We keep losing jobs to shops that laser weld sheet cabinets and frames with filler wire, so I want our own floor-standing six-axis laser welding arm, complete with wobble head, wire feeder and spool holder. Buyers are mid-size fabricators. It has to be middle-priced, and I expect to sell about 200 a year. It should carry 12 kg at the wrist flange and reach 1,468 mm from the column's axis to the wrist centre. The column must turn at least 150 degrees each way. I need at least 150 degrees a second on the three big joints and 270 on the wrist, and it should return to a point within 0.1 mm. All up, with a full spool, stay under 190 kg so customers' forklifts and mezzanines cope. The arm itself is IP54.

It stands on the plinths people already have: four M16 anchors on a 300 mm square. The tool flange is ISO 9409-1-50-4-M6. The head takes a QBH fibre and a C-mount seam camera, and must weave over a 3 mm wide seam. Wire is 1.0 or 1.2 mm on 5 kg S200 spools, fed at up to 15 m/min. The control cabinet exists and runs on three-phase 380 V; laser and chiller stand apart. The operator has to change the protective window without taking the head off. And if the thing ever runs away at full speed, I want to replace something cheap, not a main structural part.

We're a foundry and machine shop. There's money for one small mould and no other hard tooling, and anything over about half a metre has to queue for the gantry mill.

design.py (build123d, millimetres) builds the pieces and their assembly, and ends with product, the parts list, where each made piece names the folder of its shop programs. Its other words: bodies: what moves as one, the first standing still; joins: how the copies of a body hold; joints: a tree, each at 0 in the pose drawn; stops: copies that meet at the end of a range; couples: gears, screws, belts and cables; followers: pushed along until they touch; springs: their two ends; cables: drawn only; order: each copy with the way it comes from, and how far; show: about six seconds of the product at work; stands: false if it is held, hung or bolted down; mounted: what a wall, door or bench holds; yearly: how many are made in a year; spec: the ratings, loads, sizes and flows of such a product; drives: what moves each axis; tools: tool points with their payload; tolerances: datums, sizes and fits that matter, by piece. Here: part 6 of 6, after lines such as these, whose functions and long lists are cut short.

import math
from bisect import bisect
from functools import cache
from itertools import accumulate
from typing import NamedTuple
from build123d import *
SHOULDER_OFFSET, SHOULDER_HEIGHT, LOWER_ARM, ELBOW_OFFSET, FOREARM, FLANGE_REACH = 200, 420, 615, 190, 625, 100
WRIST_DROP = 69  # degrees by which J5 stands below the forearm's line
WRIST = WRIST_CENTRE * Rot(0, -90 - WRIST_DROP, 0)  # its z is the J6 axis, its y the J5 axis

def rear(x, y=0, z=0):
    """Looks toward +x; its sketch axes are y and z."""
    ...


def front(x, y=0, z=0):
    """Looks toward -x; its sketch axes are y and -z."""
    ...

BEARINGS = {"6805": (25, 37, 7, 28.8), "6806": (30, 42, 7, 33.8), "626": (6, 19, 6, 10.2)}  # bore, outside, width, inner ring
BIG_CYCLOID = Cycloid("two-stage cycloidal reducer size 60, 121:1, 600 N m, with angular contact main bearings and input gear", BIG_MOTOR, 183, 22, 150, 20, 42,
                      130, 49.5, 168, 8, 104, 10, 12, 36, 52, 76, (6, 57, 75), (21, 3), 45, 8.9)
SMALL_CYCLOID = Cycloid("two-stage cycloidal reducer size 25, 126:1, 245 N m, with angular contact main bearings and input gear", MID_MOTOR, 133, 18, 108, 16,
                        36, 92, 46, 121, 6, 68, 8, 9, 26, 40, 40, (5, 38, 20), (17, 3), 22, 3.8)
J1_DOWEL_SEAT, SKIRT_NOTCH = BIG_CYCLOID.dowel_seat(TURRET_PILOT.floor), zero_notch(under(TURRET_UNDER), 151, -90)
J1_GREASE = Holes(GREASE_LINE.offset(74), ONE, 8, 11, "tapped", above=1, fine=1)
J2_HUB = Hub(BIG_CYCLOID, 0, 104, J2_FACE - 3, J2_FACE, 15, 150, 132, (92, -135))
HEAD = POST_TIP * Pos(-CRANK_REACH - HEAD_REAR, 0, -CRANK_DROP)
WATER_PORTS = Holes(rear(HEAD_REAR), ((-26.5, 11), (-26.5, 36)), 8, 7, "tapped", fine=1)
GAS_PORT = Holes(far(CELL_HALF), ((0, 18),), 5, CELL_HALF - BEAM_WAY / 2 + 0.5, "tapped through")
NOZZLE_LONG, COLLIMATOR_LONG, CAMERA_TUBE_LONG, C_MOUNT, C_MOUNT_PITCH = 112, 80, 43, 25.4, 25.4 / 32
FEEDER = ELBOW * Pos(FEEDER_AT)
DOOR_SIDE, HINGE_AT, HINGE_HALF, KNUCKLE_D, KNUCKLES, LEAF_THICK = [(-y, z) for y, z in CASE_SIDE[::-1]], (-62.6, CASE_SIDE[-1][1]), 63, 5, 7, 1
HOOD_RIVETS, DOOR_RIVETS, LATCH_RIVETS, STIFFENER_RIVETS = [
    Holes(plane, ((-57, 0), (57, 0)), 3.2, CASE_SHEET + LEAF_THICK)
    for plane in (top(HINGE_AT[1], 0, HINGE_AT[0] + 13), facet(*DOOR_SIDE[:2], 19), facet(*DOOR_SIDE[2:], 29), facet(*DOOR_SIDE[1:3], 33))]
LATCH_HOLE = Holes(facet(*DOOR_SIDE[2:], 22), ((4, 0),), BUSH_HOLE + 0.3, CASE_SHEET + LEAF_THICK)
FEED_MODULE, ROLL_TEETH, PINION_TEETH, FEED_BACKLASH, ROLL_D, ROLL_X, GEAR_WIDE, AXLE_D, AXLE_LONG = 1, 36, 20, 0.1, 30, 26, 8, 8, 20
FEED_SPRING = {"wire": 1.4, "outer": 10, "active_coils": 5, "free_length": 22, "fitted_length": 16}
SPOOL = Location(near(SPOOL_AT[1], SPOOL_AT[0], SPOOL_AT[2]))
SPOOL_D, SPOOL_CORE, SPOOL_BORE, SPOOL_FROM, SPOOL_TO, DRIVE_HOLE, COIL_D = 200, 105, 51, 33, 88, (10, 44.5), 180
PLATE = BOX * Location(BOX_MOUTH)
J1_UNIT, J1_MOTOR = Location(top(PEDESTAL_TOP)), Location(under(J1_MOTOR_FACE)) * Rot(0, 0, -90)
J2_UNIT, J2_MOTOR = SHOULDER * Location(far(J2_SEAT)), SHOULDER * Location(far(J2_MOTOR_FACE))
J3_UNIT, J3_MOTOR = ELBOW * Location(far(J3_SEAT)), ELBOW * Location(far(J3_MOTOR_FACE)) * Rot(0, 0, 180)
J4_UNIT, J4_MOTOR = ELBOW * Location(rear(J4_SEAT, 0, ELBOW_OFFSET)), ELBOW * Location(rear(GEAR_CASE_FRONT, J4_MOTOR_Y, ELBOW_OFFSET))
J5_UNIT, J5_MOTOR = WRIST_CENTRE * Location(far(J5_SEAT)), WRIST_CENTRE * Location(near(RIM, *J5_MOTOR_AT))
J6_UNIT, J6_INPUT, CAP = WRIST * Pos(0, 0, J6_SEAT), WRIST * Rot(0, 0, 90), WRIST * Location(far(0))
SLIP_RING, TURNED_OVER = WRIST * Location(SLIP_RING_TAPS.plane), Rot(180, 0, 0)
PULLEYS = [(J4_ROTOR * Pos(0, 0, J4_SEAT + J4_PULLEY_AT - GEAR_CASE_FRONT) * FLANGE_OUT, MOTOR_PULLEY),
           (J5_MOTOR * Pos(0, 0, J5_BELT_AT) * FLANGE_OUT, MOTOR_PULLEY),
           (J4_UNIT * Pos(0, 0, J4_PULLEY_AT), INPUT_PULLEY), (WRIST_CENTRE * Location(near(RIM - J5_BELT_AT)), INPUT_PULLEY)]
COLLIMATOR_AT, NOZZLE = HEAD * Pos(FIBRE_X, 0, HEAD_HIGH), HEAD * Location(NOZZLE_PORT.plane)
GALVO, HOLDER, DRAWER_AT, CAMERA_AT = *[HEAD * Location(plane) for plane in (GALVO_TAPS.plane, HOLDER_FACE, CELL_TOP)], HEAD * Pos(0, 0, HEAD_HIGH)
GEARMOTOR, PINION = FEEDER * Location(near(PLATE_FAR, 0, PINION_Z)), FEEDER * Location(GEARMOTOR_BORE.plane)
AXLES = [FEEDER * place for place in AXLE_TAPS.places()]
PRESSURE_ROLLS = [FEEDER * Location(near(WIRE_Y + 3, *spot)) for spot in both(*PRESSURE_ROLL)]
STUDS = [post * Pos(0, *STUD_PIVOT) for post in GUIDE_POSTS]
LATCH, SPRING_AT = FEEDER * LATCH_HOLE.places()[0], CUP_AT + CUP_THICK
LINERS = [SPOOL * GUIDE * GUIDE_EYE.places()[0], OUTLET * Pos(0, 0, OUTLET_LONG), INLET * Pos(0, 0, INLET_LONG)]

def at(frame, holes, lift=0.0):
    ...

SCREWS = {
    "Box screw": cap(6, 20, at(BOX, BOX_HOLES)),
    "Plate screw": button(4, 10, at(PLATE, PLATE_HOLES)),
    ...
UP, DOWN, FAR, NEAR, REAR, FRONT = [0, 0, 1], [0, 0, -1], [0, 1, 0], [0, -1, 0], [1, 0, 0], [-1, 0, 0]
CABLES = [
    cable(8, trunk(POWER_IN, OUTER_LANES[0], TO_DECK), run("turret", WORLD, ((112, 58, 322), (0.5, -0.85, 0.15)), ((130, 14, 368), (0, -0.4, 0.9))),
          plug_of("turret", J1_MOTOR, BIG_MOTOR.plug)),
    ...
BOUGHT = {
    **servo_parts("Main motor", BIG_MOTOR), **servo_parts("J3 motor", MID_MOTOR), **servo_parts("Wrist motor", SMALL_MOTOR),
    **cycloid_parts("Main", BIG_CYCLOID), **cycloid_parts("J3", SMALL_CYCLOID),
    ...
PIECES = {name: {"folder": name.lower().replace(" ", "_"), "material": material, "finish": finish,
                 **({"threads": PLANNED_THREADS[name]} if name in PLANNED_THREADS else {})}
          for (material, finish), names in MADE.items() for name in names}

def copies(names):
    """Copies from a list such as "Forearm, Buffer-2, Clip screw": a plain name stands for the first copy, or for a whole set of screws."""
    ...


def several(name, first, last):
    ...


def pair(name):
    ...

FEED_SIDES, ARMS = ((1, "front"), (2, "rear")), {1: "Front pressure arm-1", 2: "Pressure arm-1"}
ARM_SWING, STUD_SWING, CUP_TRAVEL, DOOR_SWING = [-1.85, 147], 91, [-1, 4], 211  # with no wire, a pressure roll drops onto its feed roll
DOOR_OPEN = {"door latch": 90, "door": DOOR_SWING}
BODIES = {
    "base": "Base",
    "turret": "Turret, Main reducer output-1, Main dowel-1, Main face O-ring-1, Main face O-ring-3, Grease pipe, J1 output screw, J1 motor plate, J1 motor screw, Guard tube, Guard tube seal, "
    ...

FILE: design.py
JOINS = {
    "press": [*[f"Standoff-{k}, Connector plate" for k in range(1, 5)], *[f"Platform nut-{k}, Feeder platform" for k in range(1, 7)],
              "Main lip seal-1, J1 motor plate", "Main lip seal-2, Turret", "J3 lip seal, Elbow housing", "Stop pin-1, Base", "Stop pin-2, Turret", "Stop pin-3, Turret",
              "Main dowel-1, Main reducer output-1", "Main dowel-2, Main reducer output-2", "J3 dowel, J3 reducer output", "Cover dowel-1, Elbow housing",
              "Cover dowel-2, Elbow housing", "Flange dowel, Tool flange", "Post dowel, Tool post", "Head dowel-1, Head block", "Head dowel-2, Head block",
              "J4 bearing inner ring, J4 drive shaft", "J5 bearing inner ring, J5 wave generator",
              "J4 tube bearing, J4 tube cap", "J6 tube bearing, J6 end shield", "Tube bush-1, J4 cable tube",
              "Tube bush-2, J5 cable tube", "J4 seal, J4 tube cap", "Guard tube seal, Guard tube", "Entry seal, Entry plate", "Shoulder seal, Shoulder cover",
              "Elbow seal, Elbow cover", "Stud pin-1, Guide post-1", "Stud pin-2, Guide post-2", "Window seal-1, Window drawer", "Window seal-2, Window drawer",
              "Star nut cap, Star nut", *[f"Buffer pin-{k}, Elbow housing" for k in (1, 2)], *[f"Buffer-{k}, Buffer pin-{k}" for k in (1, 2)], "Slip ring socket, J6 cable tube",
              *[f"Stop sleeve-{k}, Stop pin-{k}" for k in range(1, 4)], *[f"Gear bush-{k}, Feed gear-{(k + 1) // 2}" for k in range(1, 5)]],
    # retaining compound on metal, elastic optical adhesive on glass
    "glue": ["J4 cable tube, Forearm", "J5 cable tube, Wrist housing", "J6 cable tube, Tool flange", "Tool plug, J6 cable tube", "J6 stator, J6 motor housing",
             "J6 magnet ring, J6 wave generator", "Dichroic mirror, Mirror holder"],
    "snap": ["Guard tube, Turret", "Lead clip-1, Belt guard", "Lead clip-2, Belt guard", "Shaft cap, Belt guard"],
    "weld": ["Spool guard, Spool spider"],
    "linked": ["Wire coil, Spool"],
}


def axis_of(place):
    return [*Plane(place).z_dir]


def hinge(name, on, moves, place, **more):
    return {"name": name, "type": "hinge", "on": on, "moves": moves, "at": [*place.position], "axis": axis_of(place), **more}


def spinner(name, on, place, **more):
    return hinge(name, on, name, place, **more)


def geared(follows, drive, between, **how):
    return {"follows": follows, "drive": drive, "between": copies(between), **how}


def drive(joint, by, rated, peak, speed, brake=True):
    return {"joint": joint, "by": copies(by), "rated": rated, "peak": peak, "speed": speed, "brake": brake}


def fed(turn):
    """The moves of a feed motor's turn: the wire takes the pressure rolls and the spool along."""
    wire = turn * PINION_TEETH / ROLL_TEETH * ROLL_D
    return {"feed": turn, "spool": round(wire / COIL_D), **{f"{side} pressure roll": round(wire / BEARINGS["626"][1]) for _, side in FEED_SIDES}}


def flow(medium, bar, inlet, outlet, bore):
    return {"of": medium, "bar": bar, "in": [*inlet.position], "out": [*outlet.position], "bore": bore}


# ---------------------------------------------------------------- order of assembly
OUT_OF_NOSE, OUT_OF_BOX = axis_of(WRIST), axis_of(PLATE)
INTO_NOSE, INTO_BOX = [-v for v in OUT_OF_NOSE], [-v for v in OUT_OF_BOX]


def put(names, way=None, travel=0, **how):
    return [{"put": copies(names), **({"from": way, "travel": travel} if way else {}), **how}]


def screw_in(names, sunk=0):
    """Each set of screws along its own axis, from as far as it is sunk in a room."""
    ways = {}
    for copy in copies(names):
        name, _, number = copy.rpartition("-")
        way = tuple(round(v, 6) for v in axis_of(SCREWS[name].places[int(number) - 1]))
        ways.setdefault((name, way), []).append(copy)
    return [{"put": some, "from": [*way], "travel": SCREWS[name].length + sunk + 5} for (name, way), some in ways.items()]


def built(name, way, travel, *steps):
    """What is put together on the bench, and then fitted as one."""
    return [{"group": name, "steps": sum(steps, [])}, {"put": [f"@{name}"], "from": way, "travel": travel}]


def cycloid_drive(joint, size, k, motor, way):
    """The reducer from one side, and the motor with its input gear from the other, or at J1 from the same side.
    The dowel is pressed in on the bench, with the output's back on a ring anvil, so no force passes the main bearings."""
    back = [-v for v in way]
    reducer = built(f"{joint} reducer", way, 70, put(f"{size} reducer case-{k}, {size} reducer output-{k}"),
                    put(f"{size} dowel-{k}", way, 15), put(f"{size} O-ring-{k}", in_place="opened")) + screw_in(f"{joint} case screw")
    reducer += put(f"{size} face O-ring-{k}", way, 15)
    behind, ahead = (way, back) if joint == "J1" else (back, way)
    geared_motor = built(f"{joint} motor", behind, 130, put(f"{motor}-{k}, {motor} rotor-{k}"), put(f"{size} input gear-{k}", ahead, 45),
                         put(f"{size} gear seal-{k}", ahead, 50), screw_in(f"{joint} gear screw"))
    return reducer, geared_motor + screw_in(f"{joint} motor screw")


def stop_in(k, way, pin="Stop pin", sleeve="Stop sleeve"):
    return built(f"{pin.lower()} {k}", way, 45, put(f"{pin}-{k}"), put(f"{sleeve}-{k}", [-v for v in way], 80))


def wave_unit(joint):
    return f"{joint} flexspline, {joint} circular spline, {joint} wave generator"


def rings(name, k=1):
    return f"{name} inner ring-{k}, {name} outer ring-{k}"


def opened(names):
    return put(names, in_place="opened")


# The harness is pulled in before the covers that it passes go on, and the gear rooms are greased; these have no steps
# A belt's motor is drawn back and its screws are tightened once the belt is on: J4's through the window, after the cover and before the lid.
J1_REDUCER_IN, J1_MOTOR_IN = cycloid_drive("J1", "Main", 1, "Main motor", UP)
J2_REDUCER_IN, J2_MOTOR_IN = cycloid_drive("J2", "Main", 2, "Main motor", FAR)
J3_REDUCER_IN, J3_MOTOR_IN = cycloid_drive("J3", "J3", 1, "J3 motor", FAR)
OUT_OF_DOOR, INTO_DOOR, UP_THE_DOOR = axis_of(LATCH), axis_of(LATCH * TURNED_OVER), [*LATCH_HOLE.plane.y_dir]
ORDER = [
    put("Base"), put("Drain coupling-1", DOWN, 10), put("Drain coupling-2", path=[[0, -10, 0], [0, 0, -50]]), screw_in("J1 drain plug"),
    put("Floor liner", UP, 200), put("Earth lug-1", REAR, 10), screw_in("Earth screw-1"), J1_REDUCER_IN,
    stop_in(1, UP), put("Cable clip-1", UP, 220), screw_in("Clip screw-1"),
    put("Turret", UP, 80), screw_in("J1 output screw", 260), put("Grease pipe", axis_of(J1_GREASE.places()[0]), 110),
    built("guard tube", UP, 80, put("Guard tube"), put("Guard tube seal", DOWN, 15)), put("Cable clip-2", UP, 20), screw_in("Clip screw-2"),
    built("J1 motor plate", UP, 30, put("J1 motor plate"), put("Main lip seal-1", UP, 20), put("Main face O-ring-3", DOWN, 15)), J1_MOTOR_IN,
    put("Main lip seal-2", NEAR, 70), screw_in("J2 grease plug", 50), J2_REDUCER_IN, J2_MOTOR_IN, stop_in(2, FAR), stop_in(3, FAR),
    put("Lower arm", FAR, 40), put(several("J2 output washer", 1, BIG_CYCLOID.output_count), FAR, 75),
    screw_in("J2 output screw", 30), put("Earth lug-2", FAR, 80), screw_in("Earth screw-2", 70),
    built("elbow", NEAR, 60, put("Elbow housing"), put("J3 lip seal", NEAR, 60), screw_in("J3 grease plug", 50), J3_REDUCER_IN, J3_MOTOR_IN,
          *[stop_in(k, FAR, "Buffer pin", "Buffer") for k in (1, 2)],
          built("coupler bracket", FAR, 20, put("Coupler bracket"), put(f"{pair('Wrist coupler')}, Head coupler", REAR, 30),
                put(several("Coupler nut", 1, 3), FRONT, 25)),
          put("Cable clip-3", FAR, 20), screw_in("Clip screw-3, Coupler bracket screw")),
    put(several("J3 output washer", 1, SMALL_CYCLOID.output_count), FAR, 70), screw_in("J3 output screw", 30), screw_in("Hub drain plug", 70),
    built("forearm", FRONT, 260, put("Forearm"), put(wave_unit("J4"), REAR, 80), screw_in("J4 flange screw"), put("J4 cable tube", REAR, 90),
          built("J5 unit", FAR, 70, put(wave_unit("J5")), put(rings("J5 bearing"), NEAR, 35)), screw_in("J5 flange screw"),
          built("wrist", FAR, 80, put("Wrist housing"), put("J5 cable tube", NEAR, 20)), screw_in("J5 spline screw", 90),
          built("J6 drive", OUT_OF_NOSE, 110, put(wave_unit("J6")), put("J6 magnet ring", INTO_NOSE, 45), put("J6 rotor spacer", INTO_NOSE, 35),
                built("J6 stator", INTO_NOSE, 50, put("J6 motor housing"), put("J6 stator", OUT_OF_NOSE, 20)),
                put("J6 brake magnet, J6 brake disc, J6 brake plate", INTO_NOSE, 25), screw_in("Brake screw"),
                put("J6 encoder head, J6 encoder disc", INTO_NOSE, 15), screw_in("Encoder screw"), put("J6 rotor nut", INTO_NOSE, 10),
                built("J6 shield", INTO_NOSE, 15, put("J6 end shield"), put("J6 tube bearing, J6 plug", INTO_NOSE, 12)), screw_in("Shield screw"),
                built("flange", OUT_OF_NOSE, 90, put("Tool flange"), put("J6 cable tube", INTO_NOSE, 12), put("Flange dowel, Tool plug", OUT_OF_NOSE, 15),
                      put("Slip ring socket", INTO_NOSE, 15)),
                screw_in("J6 spline screw"), put("Slip ring, Slip ring rotor", INTO_NOSE, 12), screw_in("Slip ring screw")),
          screw_in("J6 flange screw"), put("J6 earth lug", FAR, 40), screw_in("J6 earth screw", 30), put("Wrist cap", FAR, 30), screw_in("Wrist cap screw"),
          built("J5 motor", NEAR, 120, put("Wrist motor-2, Wrist motor rotor-2"), put("J5 motor plate", NEAR, 30), screw_in("J5 motor screw")),
          put("Tube bush-2", NEAR, 15), put("Motor pulley-2, Input pulley-2", NEAR, 25), screw_in("J5 motor pulley screw, J5 input pulley screw"),
          put("J5 belt", in_place="threaded"), screw_in("J5 plate screw"), put(several("Guard spacer", 1, 3), NEAR, 10),
          built("belt guard", NEAR, 100, put("Belt guard"), put(f"Wrist coupler-3, Head coupler-2, {pair('Lead clip')}, Shaft cap", NEAR, 30),
                put(several("Coupler nut", 4, 5), FAR, 25)),
          screw_in("Belt guard screw"), put("Forearm cover", NEAR, 40), screw_in("Forearm cover screw, Vent plug")),
    screw_in("J4 spline screw"),
    built("J4 shaft", REAR, 170, put("J4 drive shaft"), put("Input pulley-1", REAR, 30), screw_in("J4 input pulley screw"), put(rings("J4 bearing"), REAR, 12)),
    put("Wrist motor-1, Wrist motor rotor-1", path=[[-3.5, 0, 0], [0, -17.5, 0], [-22, 0, 0], [0, -60, 0]]), put(several("Motor washer", 1, 4), REAR, 25),
    screw_in("J4 motor screw"),
    put("Motor pulley-1", REAR, 25), screw_in("J4 motor pulley screw, Access plug"), put("J4 belt", in_place="threaded"), put(pair("Cover dowel"), REAR, 10),
    put("J4 cover", REAR, 25), screw_in("J4 cover screw"), put("J4 lid", REAR, 10), screw_in("J4 lid screw"),
    built("J4 tube cap", REAR, 15, put("J4 tube cap"), put("J4 tube bearing", FRONT, 12)),
    screw_in("Tube cap screw"), put("Tube bush", REAR, 25), put("J4 seal", REAR, 15),
    built("shoulder cover", FAR, 10, put("Shoulder cover"), opened("Shoulder seal")), built("elbow cover", FAR, 10, put("Elbow cover"), opened("Elbow seal")),
    screw_in("Hub cover screw"), built("entry plate", REAR, 10, put("Entry plate"), opened("Entry seal")), put("Connector box", REAR, 20), screw_in("Box screw"),
    built("connector plate", OUT_OF_BOX, 40, put("Connector plate"), put(several("Standoff", 1, 4), OUT_OF_BOX, 12),
          put("Power connector, Signal connector", OUT_OF_BOX, 25), screw_in("Connector screw"),
          put("Battery board", INTO_BOX, 10), screw_in("Board screw")), screw_in("Plate screw"),
    built("tool post", OUT_OF_NOSE, 45, put("Tool post"), put("Post dowel", OUT_OF_NOSE, 10)), screw_in("Post screw"),
    put("Cranked bracket", OUT_OF_NOSE, 10), screw_in("Crank screw"),
    built("head", FRONT, 40, put("Head block"), put("Focusing lens", DOWN, 10), put("Lens O-ring", DOWN, 5), screw_in("Water plug"),
          put(f"{pair('Water coupling')}, {pair('Head dowel')}", REAR, 10), put("Cover gasket", FAR, 5),
          built("head cover", FAR, 50, put("Head cover"), put("Galvanometer, Wobble mirror", FAR, 50), screw_in("Galvanometer screw")), screw_in("Head cover screw"),
          built("mirror", FAR, 55, put("Mirror holder"), put("Dichroic mirror", NEAR, 10), opened("Holder O-ring")), screw_in("Mirror push screw, Mirror pull screw"),
          put("Seal plate", DOWN, 5), put("Window housing", DOWN, 10), screw_in("Window housing screw"), put("Gas coupling", FAR, 10),
          built("drawer", FAR, 50, put("Window drawer"), put("Protective window", UP, 8), put("Window seal-1", UP, 6), put("Window seal-2", DOWN, 6)),
          screw_in("Drawer screw"), put("Nozzle tube", DOWN, 12), put("Nozzle tip", DOWN, 12),
          built("collimator", UP, 12, put("Collimator tube"), put("Collimating lens, Lens cell", UP, 80), put("Lens lock ring", UP, 70), put("Fibre socket", UP, 32)),
          built("camera tube", UP, 12, put("Camera tube"), put("Objective cell, Objective, Laser filter", DOWN, 25), put("Objective lock ring", DOWN, 15)),
          put("Camera", UP, 8)),
    screw_in("Head screw"),
    built("platform", UP, 50, put("Feeder platform"), put(several("Platform nut", 1, 6), DOWN, 10)), screw_in("Platform screw with thread lock"),
    put(several("Feeder spacer", 1, 6), UP, 10), put("Tie bar", UP, 10), screw_in("Tie bar screw"),
    built("feeder", UP, 20, put("Drive plate"), put("Feed motor, Feed motor shaft", FAR, 30), screw_in("Gearmotor screw"), put("Feed pinion", NEAR, 20),
          screw_in("Pinion screw"), put("Centre guide", NEAR, 25), screw_in("Centre guide screw"),
          *[built(f"{side} feed gear", NEAR, 25, put(f"Feed gear-{k}"), put(f"Gear bush-{2 * k - 1}", FAR, 12), put(f"Gear bush-{2 * k}", NEAR, 12))
            for k, side in FEED_SIDES],
          put(pair("Roll axle"), NEAR, 35), put(pair("Feed roll"), NEAR, 20), screw_in("Feed roll screw"),
          put(", ".join(ARMS.values()), NEAR, 30), put(pair("Arm pivot"), NEAR, 25), put(pair("Roll spacer"), NEAR, 20),
          put(f"{rings('Pressure roll', 1)}, {rings('Pressure roll', 2)}", NEAR, 15), screw_in("Pressure roll screw"),
          *[built(f"{side} post", NEAR, 30, put(f"Guide post-{k}"), put(f"Pressure stud-{k}", UP, 15), put(f"Stud pin-{k}", REAR, 20)) for k, side in FEED_SIDES],
          screw_in("Guide post screw"), put("Outlet tube", FRONT, 25), put("Inlet tube", REAR, 25), screw_in("Guide screw"),
          put(pair("Spring cup"), UP, 30), put(pair("Pressure spring"), UP, 30), put(pair("Adjuster"), UP, 20), put("Feeder floor", DOWN, 10),
          screw_in("Drive foot screw with thread lock"),
          built("front end", FRONT, 90, put("Feeder end-1"), put("Bezel-1, Feeder socket", FRONT, 15), put(pair("Panel nut"), REAR, 25)),
          built("rear end", REAR, 40, put("Feeder end-2"), put("Bezel-2, Feeder plug", REAR, 25), put(several("Panel nut", 3, 4), FRONT, 25)),
          put(pair("End sleeve"), FRONT, 8), screw_in("Drive end screw, Floor screw"), put("Liner coupling-2", FRONT, 10), put("Liner coupling-3", REAR, 10)),
    screw_in("Feeder screw"),
    [{"group": "door", "steps": sum([
        put("Feeder door"), put("Door hinge leaf, Hood hinge leaf", path=[[0, 3, -1], [0, 20, 0]]), put(several("Rivet", 3, 4), [*DOOR_RIVETS.plane.z_dir], 10),
        put("Door stiffener", FAR, 10), put(several("Rivet", 7, 8), NEAR, 10),
        put("Latch plate", INTO_DOOR, 10), put(several("Rivet", 5, 6), OUT_OF_DOOR, 10), put("Door latch, Latch knob", OUT_OF_DOOR, 20),
        put("Latch nut", INTO_DOOR, 15), put("Latch cam", INTO_DOOR, 10), screw_in("Latch screw")], [])},
     {"put": ["@door"], "path": [[0, 0, 0.5], [5 * v for v in UP_THE_DOOR], [0, -40, 0]]}],
    put("Feeder hood", FAR, 150), screw_in("Hood screw"), put(pair("Rivet"), UP, 10),
    built("spool holder", UP, 10, put("Spool spider"), put("Spool guard", NEAR, 20), put("Guide arm", FAR, 110), screw_in("Guide arm screw"),
          put(several("Lock nut", 2, 3), FAR, 15), put("Liner coupling", axis_of(LINERS[0]), 10),
          put("Spool bracket", FAR, 10), screw_in("Spider screw"), put("Lock nut", FAR, 15), put("Spindle", NEAR, 10),
          screw_in("Spindle screw with thread lock")),
    screw_in("Bracket screw with thread lock"), put("Friction washer", NEAR, 110), built("spool hub", NEAR, 110, put("Spool hub"), screw_in("Drive pin")),
    put("Tab washer", NEAR, 35), put("Brake spring", NEAR, 35),
    built("spool", NEAR, 110, put("Spool"), put("Wire coil", in_place="wound")), put("Spool cover", NEAR, 20), put("Star nut", NEAR, 20),
    put("Star nut cap", NEAR, 10),
]


def dowelled(seat):
    """A link is gauged from its face and pilot on a main reducer's output; the dowel's hole is cut with them, to a close position."""
    rim = BIG_CYCLOID.output / 2
    datums = [[*seat.plane.from_local_coords(spot)] for spot in ((rim - 2, 0, 0), (rim, 0, 1))]
    return {"datums": datums, "features": [{"at": [*seat.places(-2)[0].position], "size": "H7", "position": 0.04}]}


WOBBLE = 0.25  # degrees at the mirror for a seam 3.5 wide; the rest of its range centres the beam, with the laser off
product = {
    "name": "Six-axis laser welding arm",
    "yearly": 200,
    "pieces": {**PIECES, **BOUGHT},
    "bodies": {name: copies(members) for name, members in BODIES.items()},
    "joins": [[*copies(two), how] for how, pairs in JOINS.items() for two in pairs],
    # J1 to J3 meet their stops 1 to 4 degrees past these ranges, and a bending pin halts them before their links meet; the wrist has software limits only
    "joints": [
        hinge("J1", "base", "turret", J1_UNIT, range=[-167, 167]),
        hinge("J2", "turret", "lower arm", J2_UNIT, range=[-155, 90]),
        hinge("J3", "lower arm", "elbow", J3_UNIT, range=[-85, 140]),
        hinge("J4", "elbow", "forearm", J4_UNIT, range=[-190, 190]),
        hinge("J5", "forearm", "wrist", J5_UNIT, range=[WRIST_DROP - 130, WRIST_DROP + 105]),
        hinge("J6", "wrist", "flange", J6_UNIT, range=[-210, 210]),
        spinner("J1 rotor", "turret", J1_MOTOR), spinner("J2 rotor", "turret", J2_MOTOR), spinner("J3 rotor", "elbow", J3_MOTOR),
        spinner("J4 input", "elbow", J4_UNIT), spinner("J4 rotor", "elbow", J4_MOTOR),
        spinner("J5 input", "forearm", PULLEYS[3][0]), spinner("J5 rotor", "forearm", J5_MOTOR),
        spinner("J6 input", "wrist", J6_UNIT),
        spinner("wobble", "flange", GALVO, range=[-2, 2]),
        spinner("feed", "elbow", PINION), spinner("front feed roll", "elbow", AXLES[0]), spinner("rear feed roll", "elbow", AXLES[1]),
        spinner("door", "elbow", FEEDER * Location(front(0, *HINGE_AT)), range=[0, DOOR_SWING], after={"door latch": 90}, holds_by="hand"),
        spinner("door latch", "door", LATCH, range=[0, 90], holds_by=copies("Door latch, Latch knob")),
        *[spinner(f"{side} stud", "elbow", STUDS[k - 1] * Location(rear(0)), range=[0, STUD_SWING], after=DOOR_OPEN, holds_by=[f"Spring cup-{k}", ARMS[k]])
          for k, side in FEED_SIDES],
        *[{**spinner(f"{side} cup", f"{side} stud", STUDS[k - 1], range=CUP_TRAVEL), "type": "slide"} for k, side in FEED_SIDES],
        *[spinner(f"{side} pressure arm", "elbow", place, range=ARM_SWING, after={**DOOR_OPEN, f"{side} stud": STUD_SWING})
          for (_, side), place in zip(FEED_SIDES, (AXLES[2] * TURNED_OVER, AXLES[3]))],
        *[spinner(f"{side} pressure roll", f"{side} pressure arm", PRESSURE_ROLLS[k - 1]) for k, side in FEED_SIDES],
        spinner("spool", "turret", SPOOL, holds_by=copies("Friction washer, Spool hub")),
    ],
    "stops": [{"joint": f"{side} {joint}", "at": end, "between": two} for k, side in FEED_SIDES
              for joint, end, two in (("pressure arm", ARM_SWING[0], [f"Pressure roll outer ring-{k}", f"Feed roll-{k}"]),
                                      ("cup", CUP_TRAVEL[0], [f"Spring cup-{k}", f"Pressure stud-{k}"]), ("cup", CUP_TRAVEL[1], [f"Spring cup-{k}", f"Adjuster-{k}"]))],
    "followers": [{"joint": f"{side} cup", "between": [f"Spring cup-{k}", ARMS[k]], "toward": -1} for k, side in FEED_SIDES],
    "springs": [{"copy": f"Pressure spring-{k}", "from": [f"{side} stud", [*(STUDS[k - 1] * Pos(0, 0, SPRING_AT + FEED_SPRING["fitted_length"])).position]],
                 "to": [f"{side} cup", [*(STUDS[k - 1] * Pos(0, 0, SPRING_AT)).position]]} for k, side in FEED_SIDES],
    "couples": [
        geared("J1 rotor", "J1", "Main input gear-1, Main reducer output-1", ratio=-120, unit=True),
        geared("J2 rotor", "J2", "Main input gear-2, Main reducer output-2", ratio=121, unit=True),
        geared("J3 rotor", "J3", "J3 input gear, J3 reducer output", ratio=-126, unit=True),
        geared("J4 input", "J4", "J4 wave generator, J4 flexspline", ratio=-50, unit=True),
        geared("J4 rotor", "J4 input", "Motor pulley-1, Input pulley-1", belt="J4 belt-1"),
        geared("J5 input", "J5", "J5 wave generator, J5 circular spline", ratio=-51, unit=True),
        geared("J5 rotor", "J5 input", "Motor pulley-2, Input pulley-2", belt="J5 belt-1"),
        geared("J6 input", "J6", "J6 wave generator, J6 circular spline", ratio=51, unit=True),
        geared("front feed roll", "feed", "Feed gear-1, Feed pinion", ratio=-PINION_TEETH / ROLL_TEETH),
        geared("rear feed roll", "feed", "Feed gear-2, Feed pinion", ratio=-PINION_TEETH / ROLL_TEETH),
    ],
    "drives": [
        drive("J1", "Main motor-1, Main motor rotor-1", 600, 1500, 169),
        drive("J2", "Main motor-2, Main motor rotor-2", 600, 1500, 169),
        drive("J3", "J3 motor, J3 motor rotor", 245, 612, 169),
        drive("J4", "Wrist motor-1, Wrist motor rotor-1", 36, 95, 301),
        drive("J5", "Wrist motor-2, Wrist motor rotor-2", 33, 73, 300),
        drive("J6", "J6 stator, J6 magnet ring", 15, 44, 700),
        drive("wobble", "Galvanometer, Wobble mirror", 0.02, 0.08, 2000, brake=False),
        drive("feed", "Feed motor, Feed motor shaft", 1.5, 3, 2040, brake=False),
    ],
    "tools": [{"on": "Tool flange-1", "at": [*(WRIST * Pos(0, 0, FLANGE_REACH)).position], "payload_kg": 12}],
    "cables": CABLES,
    "order": sum(ORDER, []),
    "show": [
        {"move": {"J1": 35, "J2": -28, "J3": 3, "J5": 25}, "seconds": 1.2},
        {"move": {"J1": 5, "J2": -38, "J3": 20, "J4": 12, "J5": 18, "J6": -30, **fed(720), "wobble": WOBBLE}, "seconds": 1.2, "steady": True},
        {"move": {"J1": -25, "J2": -28, "J3": 3, "J4": -12, "J5": 25, "J6": 30, **fed(1440), "wobble": -WOBBLE}, "seconds": 1.2, "steady": True},
        {"move": {"J1": -135, "J2": 10, "J3": 20, "J4": 70, "J5": 50, "J6": 120, "wobble": 0}, "seconds": 1.4},
        {"move": {"J1": 0, "J2": 0, "J3": 0, "J4": 0, "J5": 0, "J6": 0}, "seconds": 1.4},
    ],
    "tolerances": {"Turret": dowelled(J1_DOWEL_SEAT), "Lower arm": dowelled(J2_HUB.clocking[0])},
    "stands": False,
    "mounted": ["Base-1"],  # by four M16 anchors and two dowels
    # 150 kg for the bare arm, and an estimate of 20 for head, feeder and spool holder with wire
    # 380 V is what the cabinet takes. The base's well is open and drained; seals shut the harness's ways into box, turret, arm and forearm.
    # The joints of box, plates and covers are set with flange sealant, which is left off
    "spec": {"grams": 170000, "volts": 380, "ip": 54, "mates": [["Tool flange-1", "PCD 50"], ["Base-1", "holes 300"]],
             "flows": [flow("water", 4, *at(HEAD, WATER_PORTS, 26), 4),
                       flow("argon", 1, at(HEAD, GAS_PORT, 12)[0], NOZZLE * Pos(0, 0, NOZZLE_LONG + 34), 1.4)]},
}
